**Kick-off: double-acting pneumatic quarter-turn valve actuator**

Our process-plant customers turn ball and butterfly valves by hand or with oversized drives. They want a compact actuator that opens and shuts the valve with compressed air. On loss of air the valve may stay where it is. Plan for 10,000 a year.

**Performance**
- At least 75 Nm at 8 bar, all through the quarter turn. Supply is 6 to 10 bar, filtered.
- Never more than 150 Nm on the stem at 10 bar; the weaker stems take no more.
- 90 degrees of turn, each end adjustable by at least 4 degrees either way. Some users also hold the open end back by up to 12 degrees to trim the flow.
- Open or shut must be readable from a few metres, with the actuator mounted along or across the pipe.
- 500,000 double strokes. Seals and sliding parts are renewed by the plant's own fitters with hand tools.

**It must fit**
- Valve: ISO 5211 F07, four M8 on a 70 mm circle, spigot 55 x 3 mm. The stem is a 17 mm square, straight or diagonal, up to 20 mm above the flange.
- Solenoid valve: NAMUR, two G1/4 ports 24 mm apart, M5 fixings at the corners of 24 x 32 mm.
- Switch box: VDI/VDE 3845, four M5 on 80 x 30 mm, shaft end 20 mm high with a 4 mm slot and M6 thread.

**Limits**
- 215 mm long, 125 mm wide and 140 mm high, everything included.
- 3 kg.
- Outdoors and in damp plant rooms, -20 to 80 °C.

**Cost:** 40 euros at the factory gate, assembled and tested.

**Means:** we saw, turn, mill, cut gears, grind, hone, assemble and leak-test in house. Regular suppliers cover forgings, sheet metal, sand, gravity and die castings, extrusions, powder metal, plastics and rubber, heat treatment, plating and painting, printing, and catalogue parts.

---

**Torque between two limits**

The brief holds the torque from both sides: 75 Nm at 8 bar at the worst point of the turn, yet no more than 150 Nm at 10 bar. That favours a mechanism with even torque. A scotch yoke gives twice its mid-turn torque at the ends, because lever and wedge effect both grow with 1/cos 45°. If its middle is strong enough, its ends at 10 bar go far past 150 Nm. A rack and pinion has the same lever everywhere, so I take that.

One piston or two? With a 15 mm lever, one piston needs a bore of 106 mm to match two of 75. With 12.5 mm of wall above and below, the 20 mm shaft end and an indicator, that stands about 158 mm high, and 140 is allowed. Two pistons facing each other share one bore, and their racks lie on opposite sides of the pinion. Their torques add and their side loads on the pinion cancel.

The pinion has 10 teeth of module 3, so the lever is 15 mm and a quarter turn takes 15 × π/2 = 23.6 mm of stroke. I allow 20% for friction:

- Bore 70: 3,848 mm² × 0.8 MPa × 30 mm = 92 Nm, or 74 after losses. Too weak.
- Bore 80: 5,027 mm² × 1.0 MPa × 30 mm = 151 Nm without losses at 10 bar. Too strong.
- Bore 75: 106 Nm, or 85 after losses, at 8 bar, and 133 Nm at most at 10 bar.

So the bore is 75. At 10 bar each piston pushes with 4.4 kN, and I size the parts for a stall at that load.

**One section for the body, with the air inside it**

The body needs a long bore, a pad for the solenoid valve, thick metal for stop screws, and a way for air to reach both ends. A cast-iron body is out: there is about half a litre of metal in it, which is 3.6 kg in iron. A die-cast aluminium one risks pores in a honed, pressurised bore. An extrusion in 6063-T6 gives bore, pad, stop rib and a 4.5 mm air duct in one section, which helps the price. We saw it to 140 mm, machine it from six sides and hone it; a supplier anodises it.

Port A opens through a 4 mm hole into the middle of the bore and drives the pistons apart. Port B meets the duct through a slanted 4 mm hole. At each end the duct comes out beside the bore, and the hollow of the end cap reaches over both, inside one seal. No pipes or plugged drillings are needed.

The end caps are die-cast A380, ribbed, with the seal groove cast in. The groove bulges round the duct at four places, so one casting fits both ends. Four M6 screws hold each cap.

**Teeth in aluminium**

A steel rack bolted to each piston would be stronger, but it adds a machined part and a joint, twice. For 40 euros I cast piston and rack in one piece in A380. To help the aluminium, the steel pinion's teeth are cut 0.7 mm thin and the rack's teeth made thicker, 7.2 mm at the root and 38 mm wide. One tooth loaded at its tip then sees 4,418 × 5.8 × 6 / (38 × 7.2²) = 78 MPa, against a yield of 160. The notch at the root comes on top of that, and I return to it below.

The teeth push each rack toward the wall, and the piston force acts 15 mm off the teeth. Starting to close against a jammed valve, the back of the rack presses on the bore with (1,608 × 58.3 + 4,418 × 15) / 51.8 = 3.1 kN. A moulded acetal pad carries this, and a split acetal band centres the piston head. Both can be renewed, and they keep aluminium off aluminium.

The pinion is C45, turned, hobbed, broached and nickel plated, with hardened teeth. Its socket is a star of two squares, so it takes the stem straight or diagonal. It enters from below, and its 37.5 mm tips pass the 38 mm lower seat. A split acetal ring guides it below, a solid bronze bush above. The bush slides into its seat, since a pressed one couldn't be renewed with hand tools, and a 2 mm pin keeps it from turning. Air pushes it down with π/4 × (38² − 22.5²) × 1.0 = 740 N. A circlip on top holds that through a shim and an acetal washer.

**Where the turn stops**

Screws in the end caps can stop only the outward stroke, which is opening. Both ends need setting, so a cam on the pinion meets two M10 screws in the body's rear flank. The lever is 18.8 to 20 mm, so a screw takes up to 133 / 0.0188 = 7.1 kN. The cam's faces are crowned to meet the screws near the middle of their tips over 5 degrees either way. It is pressed and sintered steel, hardened: one outline in two levels, with a single hole that is drilled and tapped before hardening.

That hole takes an M4 lock screw, whose tip sits in a pocket of the pinion. Without it the circlip alone would hold the pinion, which would shoot out if someone took the circlip off under pressure. Locked together, cam and pinion are caught by the racks. The tip then bears 740 N on 4 × 0.9 mm, or 206 MPa, and C45 takes over 300. The hole lies at a flat of the spline, where 47 mm² of the hub's wall remain, against 36 at the spline's roots.

Trimming the opening by 12 degrees on the same screw would put the contact 1.9 mm off its axis. For that I add an M6 screw in each cap. Its tip would press on the piston with 4,418 / 18.1 = 244 MPa, which A380 can't take, so a bought hardened roller is bonded into the piston as a button.

Metal screws, nuts, thread seal washers, O-rings, pin, rollers, shim and circlip are all catalogue parts. The indicator is a moulded ABS drum with two yellow and two black clip-on markers. They swap places when the actuator sits across the pipe.

**Putting it together**

Press the pin into the upper seat from below and slide the greased bush up over it; the grease holds it there. Hold the cam in the bore and push the greased pinion up through it, then fit washer, shim and circlip. Run the cam's lock screw in from the end of the bore, with a long key and a drop of removable thread lock. Turn the shaft about 30 degrees past open, enter both racks together and turn back to draw them in. The cam's corners are bevelled so that it clears the bore on the way. Caps and stop screws follow, then a leak and torque test, and last the indicator and labels.

**Check against the brief**

- Torque at 8 bar: met by calculation, 85 Nm with 20% loss. The loss is to be measured.
- Stem torque at 10 bar: met, 133 Nm without any friction.
- Supply 6 to 10 bar: met at 6 bar, where it still gives 64 Nm. At 10 bar the cast racks are overloaded, as below.
- Turn: met, 90 degrees, with 5 either way at each end.
- Holding back the opening: met for the angle, 14 degrees, but missed for the strength of the caps. Both cap screws must be set alike. If one leads, it takes 8.8 kN, or 8,836 / 20.1 = 440 MPa, and the boss of its cap reaches an estimated 160 MPa, which is the yield of A380. The boss must be thickened to bear that load with margin, or it could break and throw the screw.
- Readable position: met for mounting along or across, since the markers swap; how well they show from a few metres is to be tested.
- Valve face: met, with four M8 on 70 mm, a 55 x 3 mm recess, and a 17.1 mm socket that reaches 22 mm above the flange, for a stem of up to 20.
- Switch-box face: met, with four M5 on 80 x 30 mm and a shaft end 20 mm high with a 4 mm slot and M6 thread.
- NAMUR face: met, with G1/4 ports 24 mm apart and M5 holes at 24 x 32 mm. Holes at two opposite corners would hold only some valves, so all four corners are tapped.
- Size: met, 193 long, 126.5 high, and 112.2 wide with the side screws backed out 5 degrees, against 215, 140 and 125.
- Mass: met as drawn, 2.7 of 3 kg, but open until it is weighed again with the steel racks and thicker cap bosses.
- Damp and -20 to 80 °C: to be tested. Anodising, paint, nickel and stainless are chosen for it.
- 500,000 double strokes: missed by estimate, and to be tested at 10 bar. With the notch, and tooth and rack bending together, I estimate about 200 MPa in the rack's tooth roots, above yield. This is the weakest spot, so each piston needs a bolted steel rack after all, within the 0.3 kg that is left. The cam needs watching too: I estimate 480 MPa in the roots of its spline, and a contact pressure of up to 1,350 MPa where it meets the side screws. Both must be worked out against the fatigue limits of the sintered grade; if the roots exceed them, the hub needs more than its 2.6 mm of wall there; if the contact does, which a thicker wall can't help, the cam must be made of hardened forged steel.
- Renewal with hand tools: met for the seals, bands, pads, lower bearing and thrust washer, and for the upper bush, which slides out once the pinion is off. Both ports must be vented before the circlip comes off; if someone forgets, the racks catch the cam and the pinion locked to it. To take the pinion out, remove the side screws and caps, turn the shaft about 30 degrees past open to free the pistons, then remove the lock screw through the open bore, then the circlip.
- 40 euros: not costed. The extruded body, common end cap, sintered cam and catalogue parts serve it; the steel racks and the solid bush add to it. Parts, work and tooling have to be priced with them.
- 10,000 a year: met by the choice of processes, as the dies then make 20,000 caps and 20,000 pistons.

The model that follows has neither the steel racks nor the thicker cap bosses yet. Both hold up the release, and so do the cam's fatigue sums, the costing and the test of the cam lock. Next:

1. Size and draw the racks and their bolted joints.
2. Size and draw the cap bosses, together with the ribs that carry them.
3. Work out the cam's fatigue, and cost the whole actuator.
4. Test the racks, the bosses, the cam and its lock at 10 bar.

design.py (build123d, millimetres) builds the pieces and their assembly, and ends with product, the parts list, where each made piece names the folder of its shop programs. Its other words: bodies: what moves as one, the first standing still; joins: how the copies of a body hold; joints: a tree, each at 0 in the pose drawn; after: joints that move first; flexible: thin and springy; stops: copies that meet at the end of a range; couples: gears, screws, belts and cables; order: each copy with the way it comes from, and how far; show: about six seconds of the product at work; part_of: the larger machine; yearly: how many are made in a year; spec: the ratings, loads, sizes and flows of such a product; turn: leaves its place by turning; fills: oil, gas, sand, potting or vacuum in a vessel, not drawn. Part 1 of 2:

FILE: design.py
"""Double-acting rack-and-pinion pneumatic actuator, bore 75, 85 Nm at 8 bar."""
from math import acos, atan2, cos, degrees, hypot, pi, radians, sin, tan

from build123d import *


RATED_BAR, TOP_BAR, RATED_NM = 8, 10, 85
G14 = 13.16  # G1/4
PITCH = {4: 0.7, 5: 0.8, 6: 1, 8: 1.25, 10: 1.5, G14: 1.337}
CORE = {5: 4.2, 6: 5, 8: 6.8, 10: 8.5, G14: 11.8}  # tap drills
DRILL_POINT = 140

# Body: the bore lies along Y, the pinion along Z
LENGTH, HEIGHT, WAIST, FLANK = 140, 100, 41.5, 11
AXIS_Z, END_Y = HEIGHT / 2, LENGTH / 2
BORE, LEAD_IN = 75, (0.8, 0.8 / tan(radians(30)))  # with a 30 degree lead-in for the seals
PAD_X, PAD_HEIGHT, PORT_Z = 52.5, 45, 28.5
PORT_THREAD, PORT_PITCH, NAMUR_ROWS = 13, 24, 32  # NAMUR pad with G1/4 ports
PORTS = [(-PORT_PITCH / 2, 0), (PORT_PITCH / 2, 0)]  # A, B
NAMUR_HOLES = [(y, z) for y in (-PORT_PITCH / 2, PORT_PITCH / 2) for z in (-NAMUR_ROWS / 2, NAMUR_ROWS / 2)]
TOP_HOLES, M5_THREAD = (30, 80), 8  # VDI/VDE 3845
F07_CIRCLE, F07_THREAD, F07_RECESS = 70, 12, (55, 3)  # ISO 5211 F07
CAP_HOLES, CAP_THREAD = (53, 87), 14
DUCT, DUCT_X, DUCT_Z = 4.5, 29.5, 19.5  # carries the air from port B to both ends
FEED, FEED_A_DEPTH, FEED_B_SLANT = 4, 25, 27  # drilled from the floors of the ports
LOWER_BORE, SEAL_BORE, SPOT_FACE, SPOT_Z, UPPER_SEAT_Z = 38, 22.5, 37, 85, 95.3  # seats of the pinion
BUSH_BORE, UPPER_BORE, BUSH_LENGTH, BUSH_FLANGE = 25, 28, 11.5, (35, 1.5)  # solid flanged bush; it bears the side stops' thrust
BUSH_PLAY, BUSH_PIN, BUSH_PIN_X, BUSH_PIN_OUT = 0.02, (2, 6), 16.2, 1.2  # the bush slides into its seat, and a pin keeps it from turning
STOP_X, STOP_Y, STOP_Z, STOP_RIB, STOP_THREAD = -44, 19.5, 75, 24, 24  # side stops, in a rib along the rear flank

# End cap: Z points away from the body
FLANGE, SCREW_SEAT, SEAT_RADIUS, SCREW_HOLE = 9.5, 8, 6, 6.6
DOME_FOOT, DOME_TOP, DOME_HEIGHT, DOME_BLENDS = 40, 32.5, 22.5, (1, 2, 0.8, 0.8)
RECESS, RECESS_Z = 19, 14
CAP_WALL, CAP_ROOM, CAP_BOSS, CAP_BOSS_Z, RIB, RIBS = 3.5, 36, 12, 1.5, 3, 6  # the ribbed inside
SEAL_RADIUS, SEAL_EAR, SEAL_CORD, SEAL_GROOVE = 39.2, 4.3, 1.5, (2, 1.15)  # grooves are (width, depth)
SEAL_LAND, FLANGE_POCKETS, FLANGE_CORE = 2.3, (41, 95), 6  # coring of the flange
PILOT, PILOT_ANGLE = 0.8, 18  # four lugs centre the cap in the bore's lead-in

# Pinion
MODULE, TEETH, SHIFT, PRESSURE_ANGLE = 3, 10, 0.5, 20
THINNING, BACKLASH = 0.7, 0.25  # the steel teeth are cut thin, so that the aluminium ones can be thick
PITCH_RADIUS = MODULE * TEETH / 2
TIP_RADIUS, ROOT_RADIUS = 18.75, PITCH_RADIUS - MODULE * (1.25 - SHIFT)  # the tips are shortened to pass the lower seat
TEETH_Z = (32, 69.5)
FOOT, FOOT_Z, SLEEVES, NECK, NECK_Z = 37.5, (3.5, 12.3), ((36, 13.5), (32, 17), (28.2, 22)), 25, 25  # the foot tapers off under the hob's run-out
STAR, STAR_PILOT, STAR_DEPTH, STAR_MOUTH = 17.1, 18, 18.5, 24.5  # takes the ISO 5211 square 17, straight or diagonal
STAR_RELIEF = (24, 2)  # undercut in which the broach's chips break off
SPLINE, SPLINE_Z, SPLINE_FLATS = 30, 80, 26  # the teeth run on, turned down, as the cam's spline; two flats let it on only the right way
JOURNAL, JOURNAL_Z, STEM, STEM_Z = 24.93, (82.5, 94), 22, (95, 105)
SHAFT, SHAFT_Z, FLATS, FLATS_Z, SLOT, TOP_THREAD = 17, HEIGHT + 20, 12, 109, 4, 17  # VDI/VDE 3845 shaft, 20 high
SHAFT_CORD, SHAFT_GROOVE, SHAFT_SEAL_Z = 2, (2.5, 1.65), (6, 97.8)  # O-rings, squeezed 17%
BAND_WIDTH, BAND_WALL, BAND_GROOVE, BAND_PLAY, LOWER_BEARING_Z = 4, 1.5, 4.25, 0.2, 10.4  # split acetal rings, on the pistons too
WASHER, THRUST_WASHER, END_FLOAT = 1, (31, 22.3), 0.3  # the shim is picked in steps of 0.1 for the end float
CLIP_GROOVE, CLIP_Z = (21, 1.3), HEIGHT + 2 * WASHER  # DIN 471, 22 x 1.2

# Stop cam
CAM_HUB, CAM_LOBE, CAM_LOBE_HEIGHT, CAM_HEIGHT = 36, 45, 9, SPOT_Z - BUSH_FLANGE[1] - END_FLOAT - TEETH_Z[1]
CAM_FACE, CAM_CROWN, CAM_PLAY = 13, 20, 0.1  # crowned faces meet the middle of the screws' tips at any setting
CAM_TOP, CAM_BEVEL = 46.5, 2.2  # the lobe's corners are bevelled to pass the bore, so that the shaft can turn the racks in and out of mesh
CAM_FILLET = 0.5  # at the roots of its spline
CAM_SCREW, CAM_SCREW_TIP, CAM_SCREW_PLAY = (4, 6), 11.5, 0.2  # locks the cam to the pinion, which has a pocket for it in either flat

# Piston, about the crossing of bore and pinion
HEAD, HEAD_Y, HEAD_WEB, HEAD_ROOM, HEAD_HUB = 74.4, (54, 67.5), 4.5, 31, 19
BUTTON, BUTTON_SEAT, BUTTON_Y = 12, 12.05, 58  # a hardened roller, bonded in the hub with retaining compound, meets the axial stop screw
PISTON_CORD, PISTON_GROOVE, PISTON_SEAL_Y, PISTON_BAND_Y = 3, (4.15, 2.55), 63.9, 58.3
RACK_PITCH, RACK_TEETH, RACK_FILLET = pi * MODULE, 4, 1.5
RACK_LINE = PITCH_RADIUS + SHIFT * MODULE
RACK_TIP, RACK_ROOT, RACK_BACK = RACK_LINE - MODULE, TIP_RADIUS + 0.55, 34
RACK_END, RACK_WIDTH, BACK_WIDTH, RACK_FLOOR, RACK_RIB = -4.5, 38, 28, 4.5, 4.5
POCKET, POCKET_Y, POCKETS, POCKET_MOUTH = (16, 10), 6.5, 3, 2.5  # pairs of pockets in the back of the rack
GUSSET_X, GUSSET_Y, GUSSET_GAP = -10, 37, 11  # three gussets brace the head against the rack
GUIDE, GUIDE_PLUG, GUIDE_GRIP = (22, 26), 1.2, 0.08
STROKE, PISTON_AREA = PITCH_RADIUS * pi / 2, pi * BORE ** 2 / 4

SETTING = 5  # the side screws set each end of the turn, by so many degrees either way
OVERTRAVEL = STROKE * SETTING / 90  # the axial screws stand back by this much; they are run in, both alike, to limit the opening
SIDE_STOP, AXIAL_STOP, AXIAL_TURNS = 45, 25, 5
THREAD_SEALS, THREAD_SEAL = {6: (13, 8.2), 10: (19, 12.8)}, 1.6  # outside and bore of their steel rings

# Indicator
DRUM, DRUM_Z, DRUM_CROWN, DRUM_EDGE, DRUM_WALL, DRUM_DRAFT = 41.5, (101.2, 119.7), 0.8, 2.5, 2.2, 0.7
MARKER_WIDTH, MARKER_REACH = 8, 14.5
MARKER_WALL, MARKER_TONGUE, MARKER_BARB, MARKER_PLAY = 1.3, 14, (0.6, 1.5), 0.1  # the markers clip on, so that they can be swapped
MARKER_SEAT, MARKER_PINCH = (17.45, 19.15), 0.04  # inside and outside of the wall that a marker straddles, at the rim
DOME_SCREW, DOME_SCREW_HEIGHT, DOME_SLOT, DOME_SHANK = 20.5, 6, (1.6, 2), 15.5

# Labels: length, height, middle along the body, middle up the flank
RATING_LABEL, APPROVAL_LABEL, LABEL_FILM = (37, 21, -48, 20), (45, 16, 45.5, 33.5), 0.1

ON_BASE = (Align.CENTER, Align.CENTER, Align.MIN)
HANGING = (Align.CENTER, Align.CENTER, Align.MAX)
ALONG_BORE = Rot(-90, 0, 0)
CAM_LOCK = Pos(0, -CAM_SCREW_TIP, TEETH_Z[1] + CAM_HEIGHT / 2) * Rot(90, 0, 0)  # from the lock screw's tip outward
PAD_FACE = Plane((PAD_X, 0, PORT_Z), x_dir=(0, 1, 0), z_dir=(1, 0, 0))
STOP_FACE = Plane((STOP_X, 0, STOP_Z), x_dir=(0, 1, 0), z_dir=(-1, 0, 0))
ENDS = [Pos(0, 0, AXIS_Z) * Rot(0, 0, turn) * Plane.XZ.offset(END_Y).location for turn in (0, 180)]
FEED_B = Plane((DUCT_X, PORTS[1][0], DUCT_Z), z_dir=(cos(radians(FEED_B_SLANT)), 0, sin(radians(FEED_B_SLANT))))


def slope(angle):
    return tan(radians(angle))


def polar(radius, angle):
    return radius * cos(radians(angle)), radius * sin(radians(angle))


def turned(points):
    """The solid that an outline of (radius, z) sweeps about Z."""
    with BuildPart() as solid:
        with BuildSketch(Plane.XZ):
            Polygon(*points, align=None)
        revolve(axis=Axis.Z)
    return solid.part


def drill_depth(size, thread):
    return round(thread + 2.2 * PITCH[size], 1)


def tapped_hole(size, thread, sink=0.3):
    """A countersunk, tapped blind hole that goes down from z = 0."""
    major, core, depth = size / 2, CORE[size] / 2, drill_depth(size, thread)
    return turned([(0, 0), (major + sink, 0), (major, -sink), (major, -thread), (core, -thread), (core, -depth), (0, -depth - core / slope(DRILL_POINT / 2))])


def groove(z, width, floor, rim):
    return turned([(floor / 2, z - width / 2), (rim / 2, z - width / 2), (rim / 2, z + width / 2), (floor / 2, z + width / 2)])


def mouth(bore, z):
    """The lead-in of a bore that rises from z, as (radius, z)."""
    return [(bore / 2 + LEAD_IN[0], z), (bore / 2, z + LEAD_IN[1])]


def barrel_outline():
    """The section that body and caps share: flat top and base, flanks tangent to a round waist."""
    apex = WAIST / cos(radians(FLANK))
    top = apex - AXIS_Z * slope(FLANK)
    with BuildSketch() as outline:
        Polygon((apex, 0), (top, AXIS_Z), (-top, AXIS_Z), (-apex, 0), (-top, -AXIS_Z), (top, -AXIS_Z), align=None)
        fillet(outline.vertices().group_by(Axis.Y)[1], WAIST)
        fillet(outline.vertices().filter_by(lambda v: abs(v.Y) > AXIS_Z - 1), 1.2)
    return outline.sketch


def body_section(bore=BORE):
    """The extruded section, about the axis of the bore."""
    with BuildSketch() as section:
        add(barrel_outline())
        with Locations((PAD_X, PORT_Z - AXIS_Z)):
            Rectangle(PAD_X / 2, PAD_HEIGHT, align=(Align.MAX, Align.CENTER))
        with Locations((STOP_X, STOP_Z - AXIS_Z)):
            Rectangle(WAIST / 2, STOP_RIB, align=(Align.MIN, Align.CENTER))
        for z, root_radius in ((PORT_Z + PAD_HEIGHT / 2, 2.5), (PORT_Z - PAD_HEIGHT / 2, 1.5), (STOP_Z + STOP_RIB / 2, 1.5), (STOP_Z - STOP_RIB / 2, 1.5)):
            root, corner = section.vertices().filter_by(lambda v: abs(v.Y + AXIS_Z - z) < 0.01).sort_by(lambda v: abs(v.X))
            fillet(root, root_radius)
            fillet(section.vertices().sort_by_distance(corner)[0], 2)
        Circle(bore / 2, mode=Mode.SUBTRACT)
        with Locations((DUCT_X, DUCT_Z - AXIS_Z)):
            Circle(DUCT / 2, mode=Mode.SUBTRACT)
    return section.sketch


def make_body():
    with BuildPart() as body:
        with BuildSketch(Plane.XZ.shift_origin((0, 0, AXIS_Z))):
            add(body_section())
        extrude(amount=END_Y, both=True)
        with Locations(*ENDS):
            Cone(BORE / 2, BORE / 2 + LEAD_IN[0], LEAD_IN[1], align=HANGING, mode=Mode.SUBTRACT)
            with GridLocations(*CAP_HOLES, 2, 2):
                add(tapped_hole(6, CAP_THREAD), mode=Mode.SUBTRACT)
        # Pinion seats and valve flange
        recess, floor = F07_RECESS
        add(turned([(0, 0), (recess / 2, 0), (recess / 2, floor), *mouth(LOWER_BORE, floor), (LOWER_BORE / 2, AXIS_Z), (SPOT_FACE / 2, AXIS_Z), (SPOT_FACE / 2, SPOT_Z),
                    *mouth(UPPER_BORE, SPOT_Z), (UPPER_BORE / 2, UPPER_SEAT_Z), *mouth(SEAL_BORE, UPPER_SEAT_Z), (SEAL_BORE / 2, HEIGHT), (0, HEIGHT)]), mode=Mode.SUBTRACT)
        with Locations((BUSH_PIN_X, 0, SPOT_Z)):
            Cylinder(BUSH_PIN[0] / 2, BUSH_PIN[1], align=ON_BASE, mode=Mode.SUBTRACT)
        with Locations(Rot(180, 0, 0)), PolarLocations(F07_CIRCLE / 2, 4, 45):
            add(tapped_hole(8, F07_THREAD), mode=Mode.SUBTRACT)
        with Locations((0, 0, HEIGHT)), GridLocations(*TOP_HOLES, 2, 2):
            add(tapped_hole(5, M5_THREAD, 0.5), mode=Mode.SUBTRACT)
        # Air pad: A feeds the middle of the bore, B the duct
        with Locations(PAD_FACE):
            with Locations(*NAMUR_HOLES):
                add(tapped_hole(5, M5_THREAD), mode=Mode.SUBTRACT)
            with Locations(*PORTS):
                add(tapped_hole(G14, PORT_THREAD), mode=Mode.SUBTRACT)
            with Locations(PORTS[0]):
                Hole(FEED / 2, FEED_A_DEPTH)
        with Locations(FEED_B):
            Cylinder(FEED / 2, PAD_X - DUCT_X, align=ON_BASE, mode=Mode.SUBTRACT)
        # Side stops
        with Locations(STOP_FACE), GridLocations(2 * STOP_Y, 0, 2, 1):
            add(tapped_hole(10, STOP_THREAD), mode=Mode.SUBTRACT)
    return body.part


def seal_outline(grow=0):
    """The line of the cap seal: round the bore, and out round the duct at any of four places, so that a cap fits either end."""
    reach, way = hypot(DUCT_X, AXIS_Z - DUCT_Z), degrees(atan2(AXIS_Z - DUCT_Z, DUCT_X))
    wrap = degrees(acos((SEAL_RADIUS - SEAL_EAR) / reach))
    ring = lambda angle: polar(SEAL_RADIUS + grow, angle)
    ear = lambda angle: Vector(polar(reach, way)) + polar(SEAL_EAR + grow, angle)
    with BuildLine() as line:
        CenterArc((0, 0), SEAL_RADIUS + grow, 0, way - wrap)
        Line(ring(way - wrap), ear(way - wrap))
        ThreePointArc(ear(way - wrap), ear(way), ear(way + wrap))
        Line(ear(way + wrap), ring(way + wrap))
        CenterArc((0, 0), SEAL_RADIUS + grow, way + wrap, 90 - way - wrap)
        mirror(about=Plane.YZ)
        mirror(about=Plane.XZ)
    return line.wire()


def ribbed_pockets(rim, floor):
    """A ring of pockets with ribs between them; rim and floor are (inner radius, outer radius, z)."""
    with BuildPart() as pocket:
        for (inner, outer, z), rib in ((rim, RIB + 1), (floor, RIB + 2)):
            with BuildSketch(Plane.XY.offset(z)) as sector:
                Circle(outer)
                Circle(inner, mode=Mode.SUBTRACT)
                apex = Vector((rib - 1) / 2 / sin(pi / RIBS), 0)
                Polygon(apex, apex + polar(BORE, -180 / RIBS), apex + polar(BORE, 180 / RIBS), align=None, mode=Mode.INTERSECT)
                fillet(sector.vertices(), 1.5)
        loft(ruled=True)
        fillet(pocket.faces().sort_by(Axis.Z)[0 if floor[2] < rim[2] else -1].edges(), 1)
    return [place * pocket.part for place in PolarLocations(0, RIBS)]


def cap_room():
    """What the die's core leaves hollow in a cap."""
    boss, floor = RECESS / 2 + CAP_WALL, RECESS_Z - CAP_WALL
    with BuildPart() as room:
        # The hollow reaches out over the duct; outside the seal two pockets lighten the flange
        with BuildSketch() as pockets:
            Rectangle(*FLANGE_POCKETS)
            add(Face(seal_outline(SEAL_LAND)), mode=Mode.SUBTRACT)
            fillet(pockets.vertices().filter_by(lambda v: abs(v.X) > FLANGE_POCKETS[0] / 2 - 0.1), 2)
            add(Face(seal_outline(-SEAL_LAND)))
        extrude(amount=FLANGE_CORE, dir=(0, 0, 1), taper=4)
        fillet(room.edges().group_by(Axis.Z)[-1], 0.8)
        add(turned([(0, FLANGE_CORE), (CAP_ROOM - 3, FLANGE_CORE), (boss - 1, floor), (0, floor)]))
        add(ribbed_pockets((boss - 0.5, CAP_ROOM, FLANGE_CORE - 1), (boss + 0.3, DOME_TOP - 1.5, DOME_HEIGHT - CAP_WALL)))
        add(turned([(0, CAP_BOSS_Z), (CAP_BOSS / 2, CAP_BOSS_Z), (CAP_BOSS / 2 + 0.5, floor - 1), (CAP_BOSS / 2 + 1.5, floor), (0, floor)]), mode=Mode.SUBTRACT)
    return room.part


def cap_shell():
    """The outside of a cap."""
    with BuildPart() as shell:
        add(barrel_outline())
        extrude(amount=FLANGE, taper=1.5)
        with BuildSketch(Plane.XY.offset(SCREW_SEAT)):
            with GridLocations(CAP_HOLES[0] + 2 * SEAT_RADIUS, CAP_HOLES[1] + 2 * SEAT_RADIUS, 2, 2):
                RectangleRounded(4 * SEAT_RADIUS, 4 * SEAT_RADIUS, SEAT_RADIUS)
        extrude(amount=FLANGE, taper=-10, mode=Mode.SUBTRACT)
        fillet(shell.edges().filter_by(lambda e: e.position_at(0).Z > SCREW_SEAT - 0.1 and e.position_at(1).Z > SCREW_SEAT - 0.1 and e.is_interior is False), 0.6)
        with BuildSketch(Plane.XZ) as half:
            dome = [(DOME_FOOT, FLANGE), (DOME_TOP, DOME_HEIGHT), (RECESS / 2, DOME_HEIGHT), (RECESS / 2 - 0.5, RECESS_Z)]
            Polygon((0, SCREW_SEAT), (DOME_FOOT + 0.6, SCREW_SEAT), (DOME_FOOT + 0.6, FLANGE), *dome, (0, RECESS_Z), align=None)
            for corner, radius in zip(dome, DOME_BLENDS):
                fillet(half.vertices().sort_by_distance(corner)[0], radius)
        revolve(axis=Axis.Z)
    return shell.part


def seal_groove(depth=SEAL_GROOVE[1]):
    with BuildPart() as channel:
        with BuildSketch():
            add(Face(seal_outline(SEAL_GROOVE[0] / 2), [seal_outline(-SEAL_GROOVE[0] / 2)]))
        extrude(amount=depth, dir=(0, 0, 1))
    return channel.part


def cap_pilots():
    """Lugs that carry the groove's inner wall on into the bore, between the seal's ears."""
    inner, outer = SEAL_RADIUS - SEAL_LAND, SEAL_RADIUS - SEAL_GROOVE[0] / 2
    with BuildPart() as lug:
        with BuildSketch(Plane.XZ):
            Polygon((inner, 0), (outer, 0), (outer - PILOT * slope(30), -PILOT), (inner, -PILOT), align=None)
        revolve(axis=Axis.Z, revolution_arc=PILOT_ANGLE)
    return [place * lug.part for place in PolarLocations(0, 4, -PILOT_ANGLE / 2)]


def make_end_cap():
    with BuildPart() as cap:
        add(cap_shell())
        add(cap_room(), mode=Mode.SUBTRACT)
        add(seal_groove(), mode=Mode.SUBTRACT)
        add(cap_pilots())
        with GridLocations(*CAP_HOLES, 2, 2):
            Hole(SCREW_HOLE / 2)
        with Locations((0, 0, RECESS_Z)):
            add(tapped_hole(6, RECESS_Z), mode=Mode.SUBTRACT)
    return cap.part


def make_cap_seal():
    with BuildPart() as seal:
        path = seal_outline()
        with BuildSketch(Plane(path @ 0, z_dir=path % 0)):
            Circle(SEAL_CORD / 2)
        sweep(path=path)
    return seal.part


def rack_side():
    """All that lies inward of the head, whose inner face is a low roof, drafted both ways from the die's parting."""
    eaves = HEAD_Y[0] + LENGTH * slope(1)
    with BuildPart() as room:
        with BuildSketch():
            Polygon((RACK_ROOT + LENGTH, eaves), (RACK_ROOT, HEAD_Y[0]), (RACK_ROOT - LENGTH, eaves), (-LENGTH, -END_Y), (LENGTH, -END_Y), align=None)
        extrude(amount=BORE, both=True)
    return room.part


def piston_rack():
    flank = slope(PRESSURE_ANGLE)
    half = (RACK_PITCH / 2 + THINNING - BACKLASH) / 2
    root, tip = (half + (x - RACK_LINE) * flank for x in (RACK_ROOT, RACK_TIP))
    teeth = [(x, y + k * RACK_PITCH) for k in range(RACK_TEETH) for x, y in ((RACK_ROOT, -root), (RACK_TIP, -tip), (RACK_TIP, tip), (RACK_ROOT, root))]
    with BuildPart() as rack:
        with BuildSketch() as side:
            Polygon((RACK_BACK, RACK_END + 1), (RACK_BACK, HEAD_Y[0] + 2), (GUSSET_X, HEAD_Y[0] + 2), (GUSSET_X, HEAD_Y[0] - 1), (RACK_ROOT, GUSSET_Y),
                    *teeth[::-1], (RACK_ROOT, RACK_END), align=None)
            fillet(side.vertices().filter_by(lambda v: abs(v.X - RACK_ROOT) < 0.01 and 0 < v.Y < GUSSET_Y - 0.1), RACK_FILLET)
            fillet(side.vertices().sort_by_distance(teeth[0])[0], 1)
            fillet(side.vertices().sort_by_distance((RACK_ROOT, GUSSET_Y))[0], 6)
        extrude(amount=RACK_WIDTH, both=True)
        with BuildSketch(Plane.XZ):
            edge = [(GUSSET_X, RACK_WIDTH / 2 - 1.5), (RACK_ROOT, RACK_WIDTH / 2), (RACK_BACK - 3, RACK_WIDTH / 2 - 0.5), (RACK_BACK, BACK_WIDTH / 2)]
            Polygon(*[(x, -z) for x, z in edge], *edge[::-1], align=None)
        extrude(amount=END_Y, both=True, mode=Mode.INTERSECT)
        with BuildSketch(Plane.YZ.offset(GUSSET_X)):
            with Locations((GUSSET_Y - 4, 0)), GridLocations(0, GUSSET_GAP + RIB + 0.5, 1, 2):
                RectangleRounded(RACK_WIDTH, GUSSET_GAP, 1, align=(Align.MIN, Align.CENTER))
        extrude(amount=RACK_ROOT - 1 - GUSSET_X, taper=2, mode=Mode.SUBTRACT)
        with BuildSketch(Plane.YZ.offset(RACK_BACK)):
            with Locations((POCKET_Y + POCKET[0] + RIB, 0)), GridLocations(POCKET[0] + RIB, POCKET[1] + RACK_RIB, POCKETS, 2):
                RectangleRounded(*POCKET, 2)
        extrude(amount=RACK_ROOT + RACK_FLOOR - RACK_BACK, taper=3, mode=Mode.SUBTRACT)
        # The first two grip the guide pad, so their mouths have no draft
        with BuildSketch(Plane.YZ.offset(RACK_BACK)):
            with Locations((POCKET_Y, 0)), GridLocations(0, POCKET[1] + RACK_RIB, 1, 2):
                RectangleRounded(*POCKET, 2)
        extrude(amount=-POCKET_MOUTH, mode=Mode.SUBTRACT)
        fillet(rack.edges().filter_by_position(Axis.X, RACK_ROOT + RACK_FLOOR - 0.01, RACK_ROOT + RACK_FLOOR + 0.01).filter_by(lambda e: abs(e.center().Z) < BACK_WIDTH / 2), 1)
    return rack.part


def head_room():
    """The pockets in the outer face of the head, with the cored lead of the button's seat."""
    outer, floor = HEAD_Y[1], HEAD_Y[0] + HEAD_WEB
    with BuildPart() as room:
        with Locations((0, 0, floor)):
            Cone(BUTTON / 2 - 0.8, BUTTON / 2 - 0.3, outer - floor, align=ON_BASE)
        fillet(room.edges().sort_by(Axis.Z)[0], 0.8)
        add(ribbed_pockets((HEAD_HUB / 2, HEAD_ROOM, outer), (HEAD_HUB / 2 + 0.6, HEAD_ROOM - 0.6, floor)))
    return ALONG_BORE * room.part


def piston_casting(stock=0):
    """Rack and ribbed head, with stock on the rim."""
    with BuildPart() as piston:
        with BuildSketch(Plane.XZ.offset(-HEAD_Y[1])):
            Circle(HEAD / 2 + stock)
        extrude(amount=HEAD_Y[1] - HEAD_Y[0] + 1)
        add(rack_side(), mode=Mode.SUBTRACT)
        add(piston_rack())
        between_gussets = piston.edges().filter_by_position(Axis.Y, GUSSET_Y + 2, HEAD_Y[0] + 0.6).filter_by_position(Axis.X, GUSSET_X + 1, RACK_ROOT)
        fillet(between_gussets.filter_by(lambda e: abs(e.center().Z) < BACK_WIDTH / 2 and e.is_interior), 0.8)
        add(head_room(), mode=Mode.SUBTRACT)
    return piston.part


def make_piston():
    with BuildPart() as piston:
        add(piston_casting())
        with Locations(ALONG_BORE):
            add(groove(PISTON_SEAL_Y, PISTON_GROOVE[0], BORE - 2 * PISTON_GROOVE[1], BORE), mode=Mode.SUBTRACT)
            add(groove(PISTON_BAND_Y, BAND_GROOVE, band_seat(BORE), BORE), mode=Mode.SUBTRACT)
            add(turned([(0, BUTTON_Y), (BUTTON_SEAT / 2, BUTTON_Y), (BUTTON_SEAT / 2, HEAD_Y[1] - 0.4), (BUTTON_SEAT / 2 + 0.4, HEAD_Y[1]), (0, HEAD_Y[1])]), mode=Mode.SUBTRACT)
    return piston.part


def make_guide_pad():
    """Lies on the rack's back and slides on the bore; two hollow plugs are pressed into the rack's first pockets."""
    with BuildPart() as pad:
        with BuildSketch(Plane.YZ.offset(RACK_BACK)):
            RectangleRounded(*GUIDE, 2)
        extrude(amount=BORE / 2 - RACK_BACK, taper=2)
        Cylinder((BORE - BAND_PLAY) / 2, BORE, rotation=(90, 0, 0), mode=Mode.INTERSECT)
        with BuildSketch(Plane.YZ.offset(RACK_BACK)):
            with GridLocations(0, POCKET[1] + RACK_RIB, 1, 2):
                RectangleRounded(POCKET[0] + GUIDE_GRIP, POCKET[1] + GUIDE_GRIP, 2 + GUIDE_GRIP / 2)
                RectangleRounded(POCKET[0] - 2 * GUIDE_PLUG, POCKET[1] - 2 * GUIDE_PLUG, 1, mode=Mode.SUBTRACT)
        extrude(amount=-POCKET_MOUTH)
        chamfer([edge for tip in pad.faces().group_by(Axis.X)[0] for edge in tip.outer_wire().edges()], 0.4)
    return pad.part


def band_seat(bore):
    return bore - BAND_PLAY - 2 * BAND_WALL


def split_band(bore):
    """A bearing ring, split so that it springs into its groove."""
    with BuildPart() as band:
        with BuildSketch():
            Circle((bore - BAND_PLAY) / 2)
            Circle(band_seat(bore) / 2, mode=Mode.SUBTRACT)
            Rectangle(bore, 1.5, align=(Align.MIN, Align.CENTER), mode=Mode.SUBTRACT)
        extrude(amount=BAND_WIDTH / 2, both=True)
    return band.part


def make_piston_band():
    return split_band(BORE)


def make_lower_bearing():
    return split_band(LOWER_BORE)


def tooth_gap(thinning=THINNING):
    """The gap between two involute teeth, about +X."""
    alpha = radians(PRESSURE_ANGLE)
    base, involute = PITCH_RADIUS * cos(alpha), lambda a: tan(a) - a
    at_base = (pi / 2 - 2 * SHIFT * tan(alpha) + thinning / MODULE) / TEETH - involute(alpha)
    radii = [base + (TIP_RADIUS + 0.3 - base) * (k / 6) ** 1.5 for k in range(7)]
    flank = [polar(r, degrees(at_base + involute(acos(base / r)))) for r in radii]
    root = polar(ROOT_RADIUS, 0.55 * degrees(at_base))
    with BuildSketch() as gap:
        with BuildLine():
            curve = Spline(flank)
            TangentArc(flank[0], root, tangent=-(curve % 0))
            Line(root, (root[0], 0))
            Line(flank[-1], (TIP_RADIUS + MODULE, 0))
            mirror(about=Plane.XZ)
        make_face()
    return gap.sketch


def star_outline():
    with BuildSketch() as star:
        for turn in (0, 45):
            RectangleRounded(STAR, STAR, 0.6, rotation=turn)
    return star.sketch


def pinion_outline():
    """The turned outline as (radius, z), from the foot upward."""
    return [(FOOT / 2 - 0.5, FOOT_Z[0]), (FOOT / 2, FOOT_Z[0] + 0.5), (FOOT / 2, FOOT_Z[1]), *[(d / 2, z) for d, z in SLEEVES], (NECK / 2, NECK_Z), (NECK / 2, TEETH_Z[0]),
            (TIP_RADIUS, TEETH_Z[0]), (TIP_RADIUS, TEETH_Z[1]), (SPLINE / 2, TEETH_Z[1]), (SPLINE / 2, SPLINE_Z), *[(JOURNAL / 2, z) for z in JOURNAL_Z],
            *[(STEM / 2, z) for z in STEM_Z], (SHAFT / 2, FLATS_Z - 0.5), (SHAFT / 2, SHAFT_Z - 0.8), (SHAFT / 2 - 0.8, SHAFT_Z)]


def pinion_grooves():
    """Middle, width and floor diameter of the grooves for the seals, the lower bearing and the circlip."""
    seals = [(z, SHAFT_GROOVE[0], bore - 2 * SHAFT_GROOVE[1]) for z, bore in zip(SHAFT_SEAL_Z, (LOWER_BORE, SEAL_BORE))]
    return [*seals, (LOWER_BEARING_Z, BAND_GROOVE, band_seat(LOWER_BORE)), (CLIP_Z + CLIP_GROOVE[1] / 2 - 0.1, CLIP_GROOVE[1], CLIP_GROOVE[0])]


def make_pinion():
    with BuildPart() as pinion:
        add(turned([(0, FOOT_Z[0]), *pinion_outline(), (0, SHAFT_Z)]))
        for z, width, floor in pinion_grooves():
            add(groove(z, width, floor, LOWER_BORE), mode=Mode.SUBTRACT)
        with BuildSketch(Plane.XY.offset(JOURNAL_Z[0])):
            with PolarLocations(0, TEETH):
                add(tooth_gap())
        extrude(amount=NECK_Z - JOURNAL_Z[0], mode=Mode.SUBTRACT)
        with Locations((0, 0, TEETH_Z[1])), PolarLocations(SPLINE_FLATS / 2 + 1.5, 2, 90):
            Box(3, SPLINE, JOURNAL_Z[0] - TEETH_Z[1], align=ON_BASE, mode=Mode.SUBTRACT)
        with Locations(CAM_LOCK, Rot(0, 0, 180) * CAM_LOCK):
            Cylinder(CAM_SCREW[0] / 2 + CAM_SCREW_PLAY, CAM_SCREW[1], align=ON_BASE, mode=Mode.SUBTRACT)
        # Flats, slot and thread for the indicator or a switch box
        with Locations((0, 0, SHAFT_Z)):
            with PolarLocations(FLATS, 2):
                Box(FLATS, SHAFT, SHAFT_Z - FLATS_Z, align=HANGING, mode=Mode.SUBTRACT)
            Box(SLOT, SHAFT, SLOT, align=HANGING, mode=Mode.SUBTRACT)
            add(tapped_hole(6, TOP_THREAD), mode=Mode.SUBTRACT)
        # Star socket, with a countersunk mouth that finds the valve's stem, and an undercut at its end
        with BuildSketch(Plane.XY.offset(FOOT_Z[0])):
            add(star_outline())
        extrude(amount=STAR_DEPTH, mode=Mode.SUBTRACT)
        pilot, top = STAR_PILOT / 2, FOOT_Z[0] + STAR_DEPTH
        add(turned([(0, FOOT_Z[0]), (STAR_MOUTH / 2, FOOT_Z[0]), (pilot, FOOT_Z[0] + STAR_MOUTH / 2 - pilot), (pilot, top + 1), (0, top + 1 + pilot / slope(DRILL_POINT / 2))]), mode=Mode.SUBTRACT)
        add(groove(top - STAR_RELIEF[1] / 2, STAR_RELIEF[1], 0, STAR_RELIEF[0]), mode=Mode.SUBTRACT)
    return pinion.part


def cam_outline():
    """A hub and a lobe with two crowned faces, a quarter turn apart, which meet the side stop screws."""
    lobe = CAM_LOBE / 2
    with BuildSketch() as outline:
        with Locations((lobe, lobe)):
            Rectangle(CAM_LOBE, CAM_LOBE, align=Align.MAX)
        fillet(outline.vertices().sort_by_distance((lobe, lobe))[0], lobe)
        with BuildSketch(mode=Mode.INTERSECT):
            with Locations((CAM_CROWN - CAM_FACE, STOP_Y), (STOP_Y, CAM_CROWN - CAM_FACE)):
                Circle(CAM_CROWN)
        Circle(CAM_HUB / 2)
        corners = outline.vertices().filter_by(lambda v: min(v.X, v.Y) < -1).group_by(lambda v: round(hypot(v.X, v.Y)))
        fillet(corners[-1], 0.5)
        fillet(outline.vertices().filter_by(lambda v: abs(hypot(v.X, v.Y) - CAM_HUB / 2) < 0.01 and v.X * v.Y < -1), 2)
    return outline.sketch


def cam_hole():
    """Fits the flanks and the flats of the pinion's spline."""
    with BuildSketch() as hole:
        Circle(SPLINE / 2 + 0.4)
        with PolarLocations(0, TEETH):
            add(tooth_gap(THINNING - 2 * CAM_PLAY), mode=Mode.SUBTRACT)
        Circle(ROOT_RADIUS + 0.7)
        Rectangle(CAM_HUB, SPLINE_FLATS + 4 * CAM_PLAY, mode=Mode.INTERSECT)
        fillet(hole.vertices().filter_by(lambda v: hypot(v.X, v.Y) > SPLINE / 2 - 0.5), CAM_FILLET)
    return hole.sketch


def make_stop_cam():
    with BuildPart() as cam:
        add(cam_outline())
        extrude(amount=CAM_LOBE_HEIGHT)
        # The bevel ends in a flat, which spares the punch a feather edge
        rim, flat = CAM_TOP / 2, CAM_LOBE_HEIGHT - CAM_BEVEL
        add(turned([(rim, CAM_LOBE_HEIGHT), (rim + CAM_BEVEL, flat), (CAM_LOBE, flat), (CAM_LOBE, CAM_LOBE_HEIGHT)]), mode=Mode.SUBTRACT)
        Cylinder(CAM_HUB / 2, CAM_HEIGHT, align=ON_BASE)
        add(cam_hole())
        extrude(amount=CAM_HEIGHT, mode=Mode.SUBTRACT)
        with Locations(Pos(0, 0, -TEETH_Z[1]) * CAM_LOCK):
            Cylinder(CAM_SCREW[0] / 2, CAM_HUB / 2, align=ON_BASE, mode=Mode.SUBTRACT)
    return cam.part


def key_socket(across, depth):
    with BuildPart() as socket:
        with BuildSketch():
            RegularPolygon(across / 2, 6, major_radius=False)
        extrude(amount=-depth)
    return socket.part


def washer(outside, bore, thickness):
    with BuildPart() as ring:
        Cylinder(outside / 2, thickness, align=ON_BASE)
        Hole(bore / 2)
    return ring.part


def make_thrust_washer():
    return washer(*THRUST_WASHER, WASHER)


def make_upper_bearing():
    """A solid bush that slides into its seat; the slot in its flange takes the pin that keeps it from turning."""
    (flange, thickness), (pin, _) = BUSH_FLANGE, BUSH_PIN
    length, outside = BUSH_LENGTH - thickness, (UPPER_BORE - BUSH_PLAY) / 2
    with BuildPart() as bush:
        add(turned([(BUSH_BORE / 2 + 1, -thickness), (flange / 2, -thickness), (flange / 2, 0), (outside, 0), (outside, length - 0.6), (outside - 0.3, length),
                    (BUSH_BORE / 2, length), (BUSH_BORE / 2, 1 - thickness)]))
        with Locations((BUSH_PIN_X - pin / 2 - 0.2, 0, -thickness)):
            Box(flange, pin + 0.3, thickness, align=(Align.MIN, Align.CENTER, Align.MIN), mode=Mode.SUBTRACT)
    return bush.part


def drum_outside():
    bottom, top = DRUM_Z
    with BuildPart() as drum:
        with BuildSketch(Plane.XZ) as half:
            shoulder = (DRUM / 2 - (top - bottom) * slope(DRUM_DRAFT), top)
            Polygon((0, bottom), (DRUM / 2, bottom), shoulder, (DOME_SCREW / 2 + 0.5, top + DRUM_CROWN), (0, top + DRUM_CROWN), align=None)
            fillet(half.vertices().sort_by_distance(shoulder)[0], DRUM_EDGE)
        revolve(axis=Axis.Z)
    return drum.part


def marker_section(play=0):
    """A marker's back as (radius, z): a long tongue pinches the drum's wall from inside, and a barb catches under it. With play, its seat."""
    bottom, top = DRUM_Z
    (inside, back), (barb, ledge) = MARKER_SEAT, MARKER_BARB
    lean, under = (top - bottom) * slope(DRUM_DRAFT), top - MARKER_WALL - play
    root = inside - lean - MARKER_PLAY + play
    tip, end = (root, top - 2 * DRUM_WALL) if play else (inside - lean + MARKER_TONGUE * slope(DRUM_DRAFT) + MARKER_PINCH, top - MARKER_TONGUE)
    tongue = [(root - MARKER_WALL - 2 * play, under), (tip - MARKER_WALL - 2 * play, end), (tip, end), (root, under)]
    return [(DRUM / 2 + 1, bottom), (DRUM / 2 + 1, top + 1), (MARKER_REACH - play, top + 1), (MARKER_REACH - play, under), *tongue, (back - lean - 0.8, under), (back - lean, under - 0.8),
            (back, bottom + ledge + play), (back - barb, bottom + ledge + play), (back - barb, bottom + ledge - 0.4), (back, bottom)]


def flatted_post(grow, top, taper):
    """The shaft's end with its two flats, larger by grow."""
    with BuildPart() as post:
        with BuildSketch(Plane.XY.offset(FLATS_Z)):
            Circle(SHAFT / 2 + grow)
            Rectangle(FLATS + 2 * grow, DRUM, mode=Mode.INTERSECT)
        extrude(amount=top - FLATS_Z, taper=taper)
    return post.part


def drum_room():
    """The hollow of the indicator, with its socket for the shaft's flats."""
    bottom, top = DRUM_Z
    ceiling = top - DRUM_WALL - 0.3
    with BuildPart() as room:
        with BuildSketch(Plane.XY.offset(bottom)):
            Circle(DRUM / 2 - DRUM_WALL)
            Rectangle(2 * MARKER_SEAT[0], 2 * MARKER_SEAT[0], mode=Mode.INTERSECT)
        extrude(amount=ceiling - bottom, taper=DRUM_DRAFT)
        add(flatted_post(DRUM_WALL, ceiling, -DRUM_DRAFT), mode=Mode.SUBTRACT)
        fillet(room.edges().group_by(Axis.Z)[-1], 0.7)
        add(flatted_post(0.2, top + DRUM_CROWN, 0.5))
        with Locations((0, 0, bottom)), PolarLocations(DRUM / 2 - DRUM_WALL, 4):
            Box(2 * DRUM_WALL + 1, MARKER_WIDTH + 2 * MARKER_PLAY, MARKER_BARB[1] + MARKER_PLAY, align=ON_BASE)
    return room.part


def marker_strip(play=0, taper=0):
    """A marker before its face is rounded, or with play its seat; it narrows toward its foot."""
    with BuildPart() as strip:
        with BuildSketch(Plane.XZ):
            Polygon(*marker_section(play), align=None)
        extrude(amount=MARKER_WIDTH / 2 + 0.5, both=True, taper=taper)
        with BuildSketch(Plane.YZ):
            with Locations((0, DRUM_Z[0])):
                Trapezoid(MARKER_WIDTH - 0.2 + 2 * play, DRUM / 2, 90 + DRUM_DRAFT, align=(Align.CENTER, Align.MIN))
        extrude(amount=DRUM, mode=Mode.INTERSECT)
    return strip.part


def make_indicator():
    with BuildPart() as drum:
        add(drum_outside())
        add(drum_room(), mode=Mode.SUBTRACT)
        with PolarLocations(0, 4):
            add(marker_strip(play=MARKER_PLAY), mode=Mode.SUBTRACT)
    return drum.part


def make_marker():
    with BuildPart() as marker:
        add(marker_strip(taper=0.6))
        add(drum_outside(), mode=Mode.INTERSECT)
    return marker.part


def make_indicator_screw():
    radius = DOME_SCREW / 2
    with BuildPart() as screw:
        with BuildSketch(Plane.XZ):
            with BuildLine():
                Polyline((0, DOME_SCREW_HEIGHT), (0, 2), (1, 2), (1.35, -DOME_SHANK), (2.4, -DOME_SHANK), (3, 0.6 - DOME_SHANK), (3, 2.2), (5.5, 2.2), (radius - 2, 0), (radius, 0), (radius, 0.5))
                TangentArc((0, DOME_SCREW_HEIGHT), (radius, 0.5), tangent=(1, 0))
            make_face()
        revolve(axis=Axis.Z)
        with Locations((0, 0, DOME_SCREW_HEIGHT)), PolarLocations(0, 2, angular_range=180):
            Box(DOME_SCREW, *DOME_SLOT, align=HANGING, mode=Mode.SUBTRACT)
    return screw.part


def label(length, height):
    with BuildPart() as film:
        with BuildSketch():
            RectangleRounded(length, height, 1)
        extrude(amount=LABEL_FILM)
    return film.part


def make_rating_label():
    return label(*RATING_LABEL[:2])


def make_approval_label():
    return label(*APPROVAL_LABEL[:2])


# Bought parts

def make_cap_screw():
    # ISO 4762 M6 x 20, with a straight knurl on its head
    with BuildPart() as screw:
        add(turned([(0, -20), (2.4, -20), (3, -19.4), (3, 0), (5, 0), (5, 5.4), (4.5, 6), (0, 6)]))
        with BuildSketch():
            with PolarLocations(6.1, 30):
                Circle(1.18)
        extrude(amount=4.8, mode=Mode.SUBTRACT)
        with Locations((0, 0, 6)):
            add(key_socket(5, 3.3), mode=Mode.SUBTRACT)
    return screw.part


def set_screw(size, length):
    with BuildPart() as screw:
        Cylinder(size / 2, length, align=HANGING)
        chamfer(screw.edges().filter_by(GeomType.CIRCLE), 0.6)
        add(key_socket(size / 2, size * 0.6), mode=Mode.SUBTRACT)
    return screw.part


def nut(size, across, height):
    with BuildPart() as hexagon:
        with BuildSketch():
            RegularPolygon(across / 2, 6, major_radius=False)
        extrude(amount=height)
        edge = 0.12 * height
        add(turned([(size / 2, 0), (0.49 * across, 0), (0.6 * across, edge), (0.6 * across, height - edge), (0.49 * across, height), (size / 2, height)]), mode=Mode.INTERSECT)
    return hexagon.part


def o_ring(bore, cord):
    with BuildPart() as ring:
        Torus((bore + cord) / 2, cord / 2)
    return ring.part


def thread_seal(size):
    """The rubber of a thread seal washer: thicker than its steel ring, so that the nut squeezes it into the thread."""
    return Pos(0, 0, -0.2) * washer(THREAD_SEALS[size][1], CORE[size], THREAD_SEAL + 0.4)


def make_bush_pin():
    with BuildPart() as pin:
        Cylinder(BUSH_PIN[0] / 2, BUSH_PIN[1], align=ON_BASE)
        chamfer(pin.edges().filter_by(GeomType.CIRCLE), 0.3)
    return pin.part


def make_stop_button():
    with BuildPart() as roller:
        Cylinder(BUTTON / 2, BUTTON, align=ON_BASE)
        fillet(roller.edges().filter_by(GeomType.CIRCLE), 0.6)
    return roller.part


def make_circlip():
    with BuildPart() as clip:
        with BuildSketch():
            with Locations((-0.6, 0)):
                Circle(12.7)
            with Locations((12.2, 3.1), (12.2, -3.1)):
                Circle(2.2)
                Circle(1, mode=Mode.SUBTRACT)
            Circle(CLIP_GROOVE[0] / 2, mode=Mode.SUBTRACT)
            Rectangle(STEM, 2, align=(Align.MIN, Align.CENTER), mode=Mode.SUBTRACT)
        extrude(amount=CLIP_GROOVE[1] - 0.1)
    return clip.part

if __name__ == "__main__":
    pistons = [Pos(0, 0, AXIS_Z) * Rot(0, 0, turn) for turn in (180, 0)]
    axial_seats = [end * Pos(0, 0, RECESS_Z) for end in ENDS]
    side_seats = [STOP_FACE.location * Pos(y, 0, 0) for y in (-STOP_Y, STOP_Y)]
    flank = Pos(0, 0, AXIS_Z) * Rot(0, -FLANK, 0) * Plane.YZ.offset(WAIST).location
    cap, cap_seal, cap_screw, piston, band, pad, marker = make_end_cap(), make_cap_seal(), make_cap_screw(), make_piston(), make_piston_band(), make_guide_pad(), make_marker()

    assembly = Compound(children=[
        make_body(),  # Body-1
        *[end * cap for end in ENDS],  # End cap
        *[end * Pos(0, 0, SEAL_GROOVE[1] / 2) * cap_seal for end in ENDS],  # Cap seal
        *[end * hole * Pos(0, 0, SCREW_SEAT) * cap_screw for end in ENDS for hole in GridLocations(*CAP_HOLES, 2, 2)],  # Cap screw
        *[place * piston for place in pistons],  # Piston
        *[place * ALONG_BORE * Pos(0, 0, PISTON_SEAL_Y) * o_ring(69.5, PISTON_CORD) for place in pistons],  # Piston seal
        *[place * ALONG_BORE * Pos(0, 0, PISTON_BAND_Y) * Rot(0, 0, -90) * band for place in pistons],  # Piston band
        *[place * Pos(0, POCKET_Y, 0) * pad for place in pistons],  # Guide pad
        *[place * ALONG_BORE * Pos(0, 0, BUTTON_Y) * make_stop_button() for place in pistons],  # Stop button
        make_pinion(),  # Pinion-1
        Pos(0, 0, SHAFT_SEAL_Z[0]) * o_ring(34, SHAFT_CORD),  # Lower seal-1
        Pos(0, 0, SHAFT_SEAL_Z[1]) * o_ring(19, SHAFT_CORD),  # Upper seal-1
        Pos(0, 0, LOWER_BEARING_Z) * make_lower_bearing(),  # Lower bearing-1
        Pos(BUSH_PIN_X, 0, SPOT_Z - BUSH_PIN_OUT) * make_bush_pin(),  # Bush pin-1
        Pos(0, 0, SPOT_Z) * make_upper_bearing(),  # Upper bearing-1
        Pos(0, 0, TEETH_Z[1]) * make_stop_cam(),  # Stop cam-1
        CAM_LOCK * Pos(0, 0, CAM_SCREW[1]) * set_screw(*CAM_SCREW),  # Cam lock screw-1
        Pos(0, 0, HEIGHT) * make_thrust_washer(),  # Thrust washer-1
        Pos(0, 0, HEIGHT + WASHER) * washer(30, STEM + 0.1, WASHER),  # Shim washer-1
        Pos(0, 0, CLIP_Z) * make_circlip(),  # Circlip-1
        *[end * Pos(0, 0, BUTTON_Y + BUTTON + OVERTRAVEL + AXIAL_STOP - END_Y) * set_screw(6, AXIAL_STOP) for end in ENDS],  # Axial stop screw
        *[seat * thread_seal(6) for seat in axial_seats],  # Axial stop seal
        *[seat * washer(*THREAD_SEALS[6], THREAD_SEAL) for seat in axial_seats],  # Axial stop washer
        *[seat * Pos(0, 0, THREAD_SEAL) * Rot(0, 0, 30) * nut(6, 10, 5.2) for seat in axial_seats],  # Axial stop nut
        *[seat * Pos(0, 0, SIDE_STOP + CAM_FACE + STOP_X) * set_screw(10, SIDE_STOP) for seat in side_seats],  # Side stop screw
        *[seat * thread_seal(10) for seat in side_seats],  # Side stop seal
        *[seat * washer(*THREAD_SEALS[10], THREAD_SEAL) for seat in side_seats],  # Side stop washer
        *[seat * Pos(0, 0, THREAD_SEAL) * Rot(0, 0, 30) * nut(10, 16, 8.4) for seat in side_seats],  # Side stop nut
        make_indicator(),  # Indicator-1
        *[Rot(0, 0, turn) * marker for turn in (90, 270)],  # Yellow marker
        *[Rot(0, 0, turn) * marker for turn in (0, 180)],  # Black marker
        Pos(0, 0, DRUM_Z[1] + DRUM_CROWN) * Rot(0, 0, -48) * make_indicator_screw(),  # Indicator screw-1
        flank * Pos(*RATING_LABEL[2:], 0) * make_rating_label(),  # Rating label-1
        flank * Pos(*APPROVAL_LABEL[2:], 0) * make_approval_label(),  # Approval label-1
    ])


def made(folder, material, finish, **more):
    return {"folder": folder, "material": material, "finish": finish, **more}


def stainless(name):
    return {"bought": name, "material": "stainless steel 304", "finish": "stainless steel"}


def hardened(name):
    return {"bought": name, "material": "alloy steel 42CrMo4", "finish": "nickel"}


def nitrile(name):
    return {"bought": name, "material": "rubber NBR", "finish": "black rubber"}


def thread(size, start, end, male=False):
    return {"male": male, "d": size, "pitch": PITCH[size], "from": list(start), "to": list(end)}


def put(*copies, way, travel=40):
    return {"put": list(copies), "from": way, "travel": travel}


def side_turns(angle):
    """Degrees that a side screw is backed out to let the shaft turn further by that angle."""
    reach = CAM_CROWN - CAM_FACE
    return (reach * (1 - cos(radians(angle))) + STOP_Y * sin(radians(angle))) / PITCH[10] * 360


def stop_joints(kind, n, at, axis, size, turns):
    """A stop screw is set with its nut slack and the shaft at mid-turn; the nut then locks it. Nuts and screws come right off."""
    screw, lock = f"{kind.lower()} stop {n}", f"{kind.lower()} nut {n}"
    both = {"type": "screw", "at": at, "axis": axis, "pitch": PITCH[size], "comes_out": True, "holds_by": [f"{kind} stop nut-{n}", f"{kind} stop washer-{n}"]}
    return [{"name": screw, "on": "frame", "moves": screw, "range": turns, "after": {lock: 90 - turns[0], "turn": -45}, **both},
            {"name": lock, "on": screw, "moves": lock, "range": [0, 12 * 360], **both}]


UP, DOWN, REAR = [0, 0, 1], [0, 0, -1], [-1, 0, 0]
OUTWARD = {1: [0, -1, 0], 2: [0, 1, 0]}
STROKE_RANGE = [angle * STROKE / 90 for angle in (-90 - SETTING, SETTING)]
BACKED_OUT = {f"side stop {n}": side_turns(SETTING) for n in (1, 2)}
BODY_THREADS = [*[thread(10, (STOP_X, y, STOP_Z), (STOP_X + 16, y, STOP_Z)) for y in (-STOP_Y, STOP_Y)],
                *[thread(G14, (PAD_X, y, PORT_Z), (PAD_X - PORT_THREAD, y, PORT_Z)) for y, _ in PORTS]]

product = {
    "name": "Double-acting rack-and-pinion pneumatic actuator",
    "yearly": 10000,
    "pieces": {
        "Body": made("body", "aluminium 6063-T6", "anodised aluminium", threads=BODY_THREADS),
        "End cap": made("end_cap", "aluminium A380", "#1c2a6b paint", threads=[thread(6, (0, 0, RECESS_Z), (0, 0, CAP_BOSS_Z))]),
        "Piston": made("piston", "aluminium A380", "anodised aluminium"),
        "Pinion": made("pinion", "steel C45", "nickel", threads=[thread(6, (0, 0, SHAFT_Z), (0, 0, SHAFT_Z - TOP_THREAD))]),
        "Stop cam": made("stop_cam", "sintered steel", "blackened steel",
                         threads=[thread(CAM_SCREW[0], (0, -CAM_HUB / 2, CAM_HEIGHT / 2), (0, -SPLINE_FLATS / 2, CAM_HEIGHT / 2))]),
        "Piston band": made("piston_band", "acetal (POM)", "white plastic", flexible=True),
        "Guide pad": made("guide_pad", "acetal (POM)", "white plastic"),
        "Lower bearing": made("lower_bearing", "acetal (POM)", "white plastic", flexible=True),
        "Thrust washer": made("thrust_washer", "acetal (POM)", "white plastic"),
        "Upper bearing": made("upper_bearing", "phosphor bronze", "bronze"),
        "Indicator": made("indicator", "ABS", "black plastic"),
        "Yellow marker": made("marker", "ABS", "#d6cd2b plastic"),
        "Black marker": made("marker", "ABS", "black plastic"),
        "Indicator screw": made("indicator_screw", "ABS", "black plastic", threads=[thread(6, (0, 0, -0.5), (0, 0, -DOME_SHANK), male=True)]),
        "Rating label": made("rating_label", "PET", "#cfcfd2 plastic"),
        "Approval label": made("approval_label", "PET", "#e2e0e2 plastic"),
        "Cap screw": stainless("ISO4762 M6x20"),
        "Bush pin": stainless("ISO2338 2x6"),
        "Stop button": {"bought": "roller DIN 5402 12 x 12, hardened", "material": "bearing steel 100Cr6", "finish": "steel"},
        # The stop screws are of class 45H, with flat points
        "Axial stop screw": hardened(f"ISO4026 M6x{AXIAL_STOP}"),
        "Side stop screw": hardened(f"ISO4026 M10x{SIDE_STOP}"),
        "Cam lock screw": hardened("ISO4026 M4x6"),
        "Axial stop nut": stainless("ISO4032 M6"),
        "Side stop nut": stainless("ISO4032 M10"),
        # Steel ring and rubber of a thread seal are one bonded unit
        **{f"{kind} stop {part}": sold(f"thread seal washer M{size}, NBR bonded in stainless")
           for kind, size in (("Axial", 6), ("Side", 10)) for part, sold in (("washer", stainless), ("seal", nitrile))},
        "Shim washer": stainless("shim washer DIN 988 22 x 30 x 1"),
        "Circlip": {"bought": "circlip DIN 471 22 x 1.2", "material": "stainless spring steel 301", "finish": "stainless steel", "flexible": True},
        "Cap seal": nitrile("O-ring 82 x 1.5 NBR, stretched 3% onto the inner wall of its groove"),
        "Piston seal": nitrile("ORING 69.5x3"),
        "Lower seal": nitrile("ORING 34x2"),
        "Upper seal": nitrile("ORING 19x2"),
    },
    "bodies": {
        "frame": ["Body-1"],
        "pinion": ["Pinion-1", "Lower seal-1", "Upper seal-1", "Lower bearing-1", "Stop cam-1", "Cam lock screw-1", "Shim washer-1", "Circlip-1",
                   "Indicator-1", "Yellow marker-1", "Yellow marker-2", "Black marker-1", "Black marker-2", "Indicator screw-1"],
        **{f"piston {n}": [f"Piston-{n}", f"Piston seal-{n}", f"Piston band-{n}", f"Guide pad-{n}", f"Stop button-{n}"] for n in (1, 2)},
        **{f"{kind.lower()} {body} {n}": [f"{kind} stop {part}-{n}"] for kind in ("Side", "Axial") for body, part in (("stop", "screw"), ("nut", "nut")) for n in (1, 2)},
    },
    "joins": [["Bush pin-1", "Body-1", "press"], *[[f"{part}-{n}", f"Piston-{n}", how] for part, how in (("Guide pad", "press"), ("Stop button", "glue")) for n in (1, 2)],
              *[[f"{colour} marker-{n}", "Indicator-1", "snap"] for colour in ("Yellow", "Black") for n in (1, 2)],
              ["Rating label-1", "Body-1", "glue"], ["Approval label-1", "Body-1", "glue"]],
    "joints": [
        # As set, the shaft turns from 0 (open) to -90 (shut); with the side stops backed out it goes further
        {"name": "turn", "type": "hinge", "on": "frame", "moves": "pinion", "at": [0, 0, AXIS_Z], "axis": UP, "range": [-90 - SETTING, SETTING], "after": BACKED_OUT},
        *[{"name": f"stroke {n}", "type": "slide", "on": "frame", "moves": f"piston {n}", "at": [0, 0, AXIS_Z], "axis": OUTWARD[n], "range": STROKE_RANGE, "after": BACKED_OUT} for n in (1, 2)],
        *[joint for n, y in ((1, -STOP_Y), (2, STOP_Y)) for joint in stop_joints("Side", n, [STOP_X, y, STOP_Z], REAR, 10, [side_turns(-SETTING), SIDE_STOP / PITCH[10] * 360])],
        *[joint for n in (1, 2) for joint in stop_joints("Axial", n, [0, OUTWARD[n][1] * END_Y, AXIS_Z], OUTWARD[n], 6, [-AXIAL_TURNS * 360, AXIAL_STOP / PITCH[6] * 360])],
    ],
    "couples": [{"follows": f"stroke {n}", "drive": "turn", "ratio": STROKE / 90, "between": [f"Piston-{n}", "Pinion-1"]} for n in (1, 2)],
    "stops": [
        {"joint": "turn", "at": -90 - SETTING, "between": ["Stop cam-1", "Side stop screw-1"]},
        {"joint": "turn", "at": SETTING, "between": ["Stop cam-1", "Side stop screw-2"]},
        *[{"joint": f"stroke {n}", "at": STROKE_RANGE[1], "between": [f"Stop button-{n}", f"Axial stop screw-{n}"]} for n in (1, 2)],
    ],
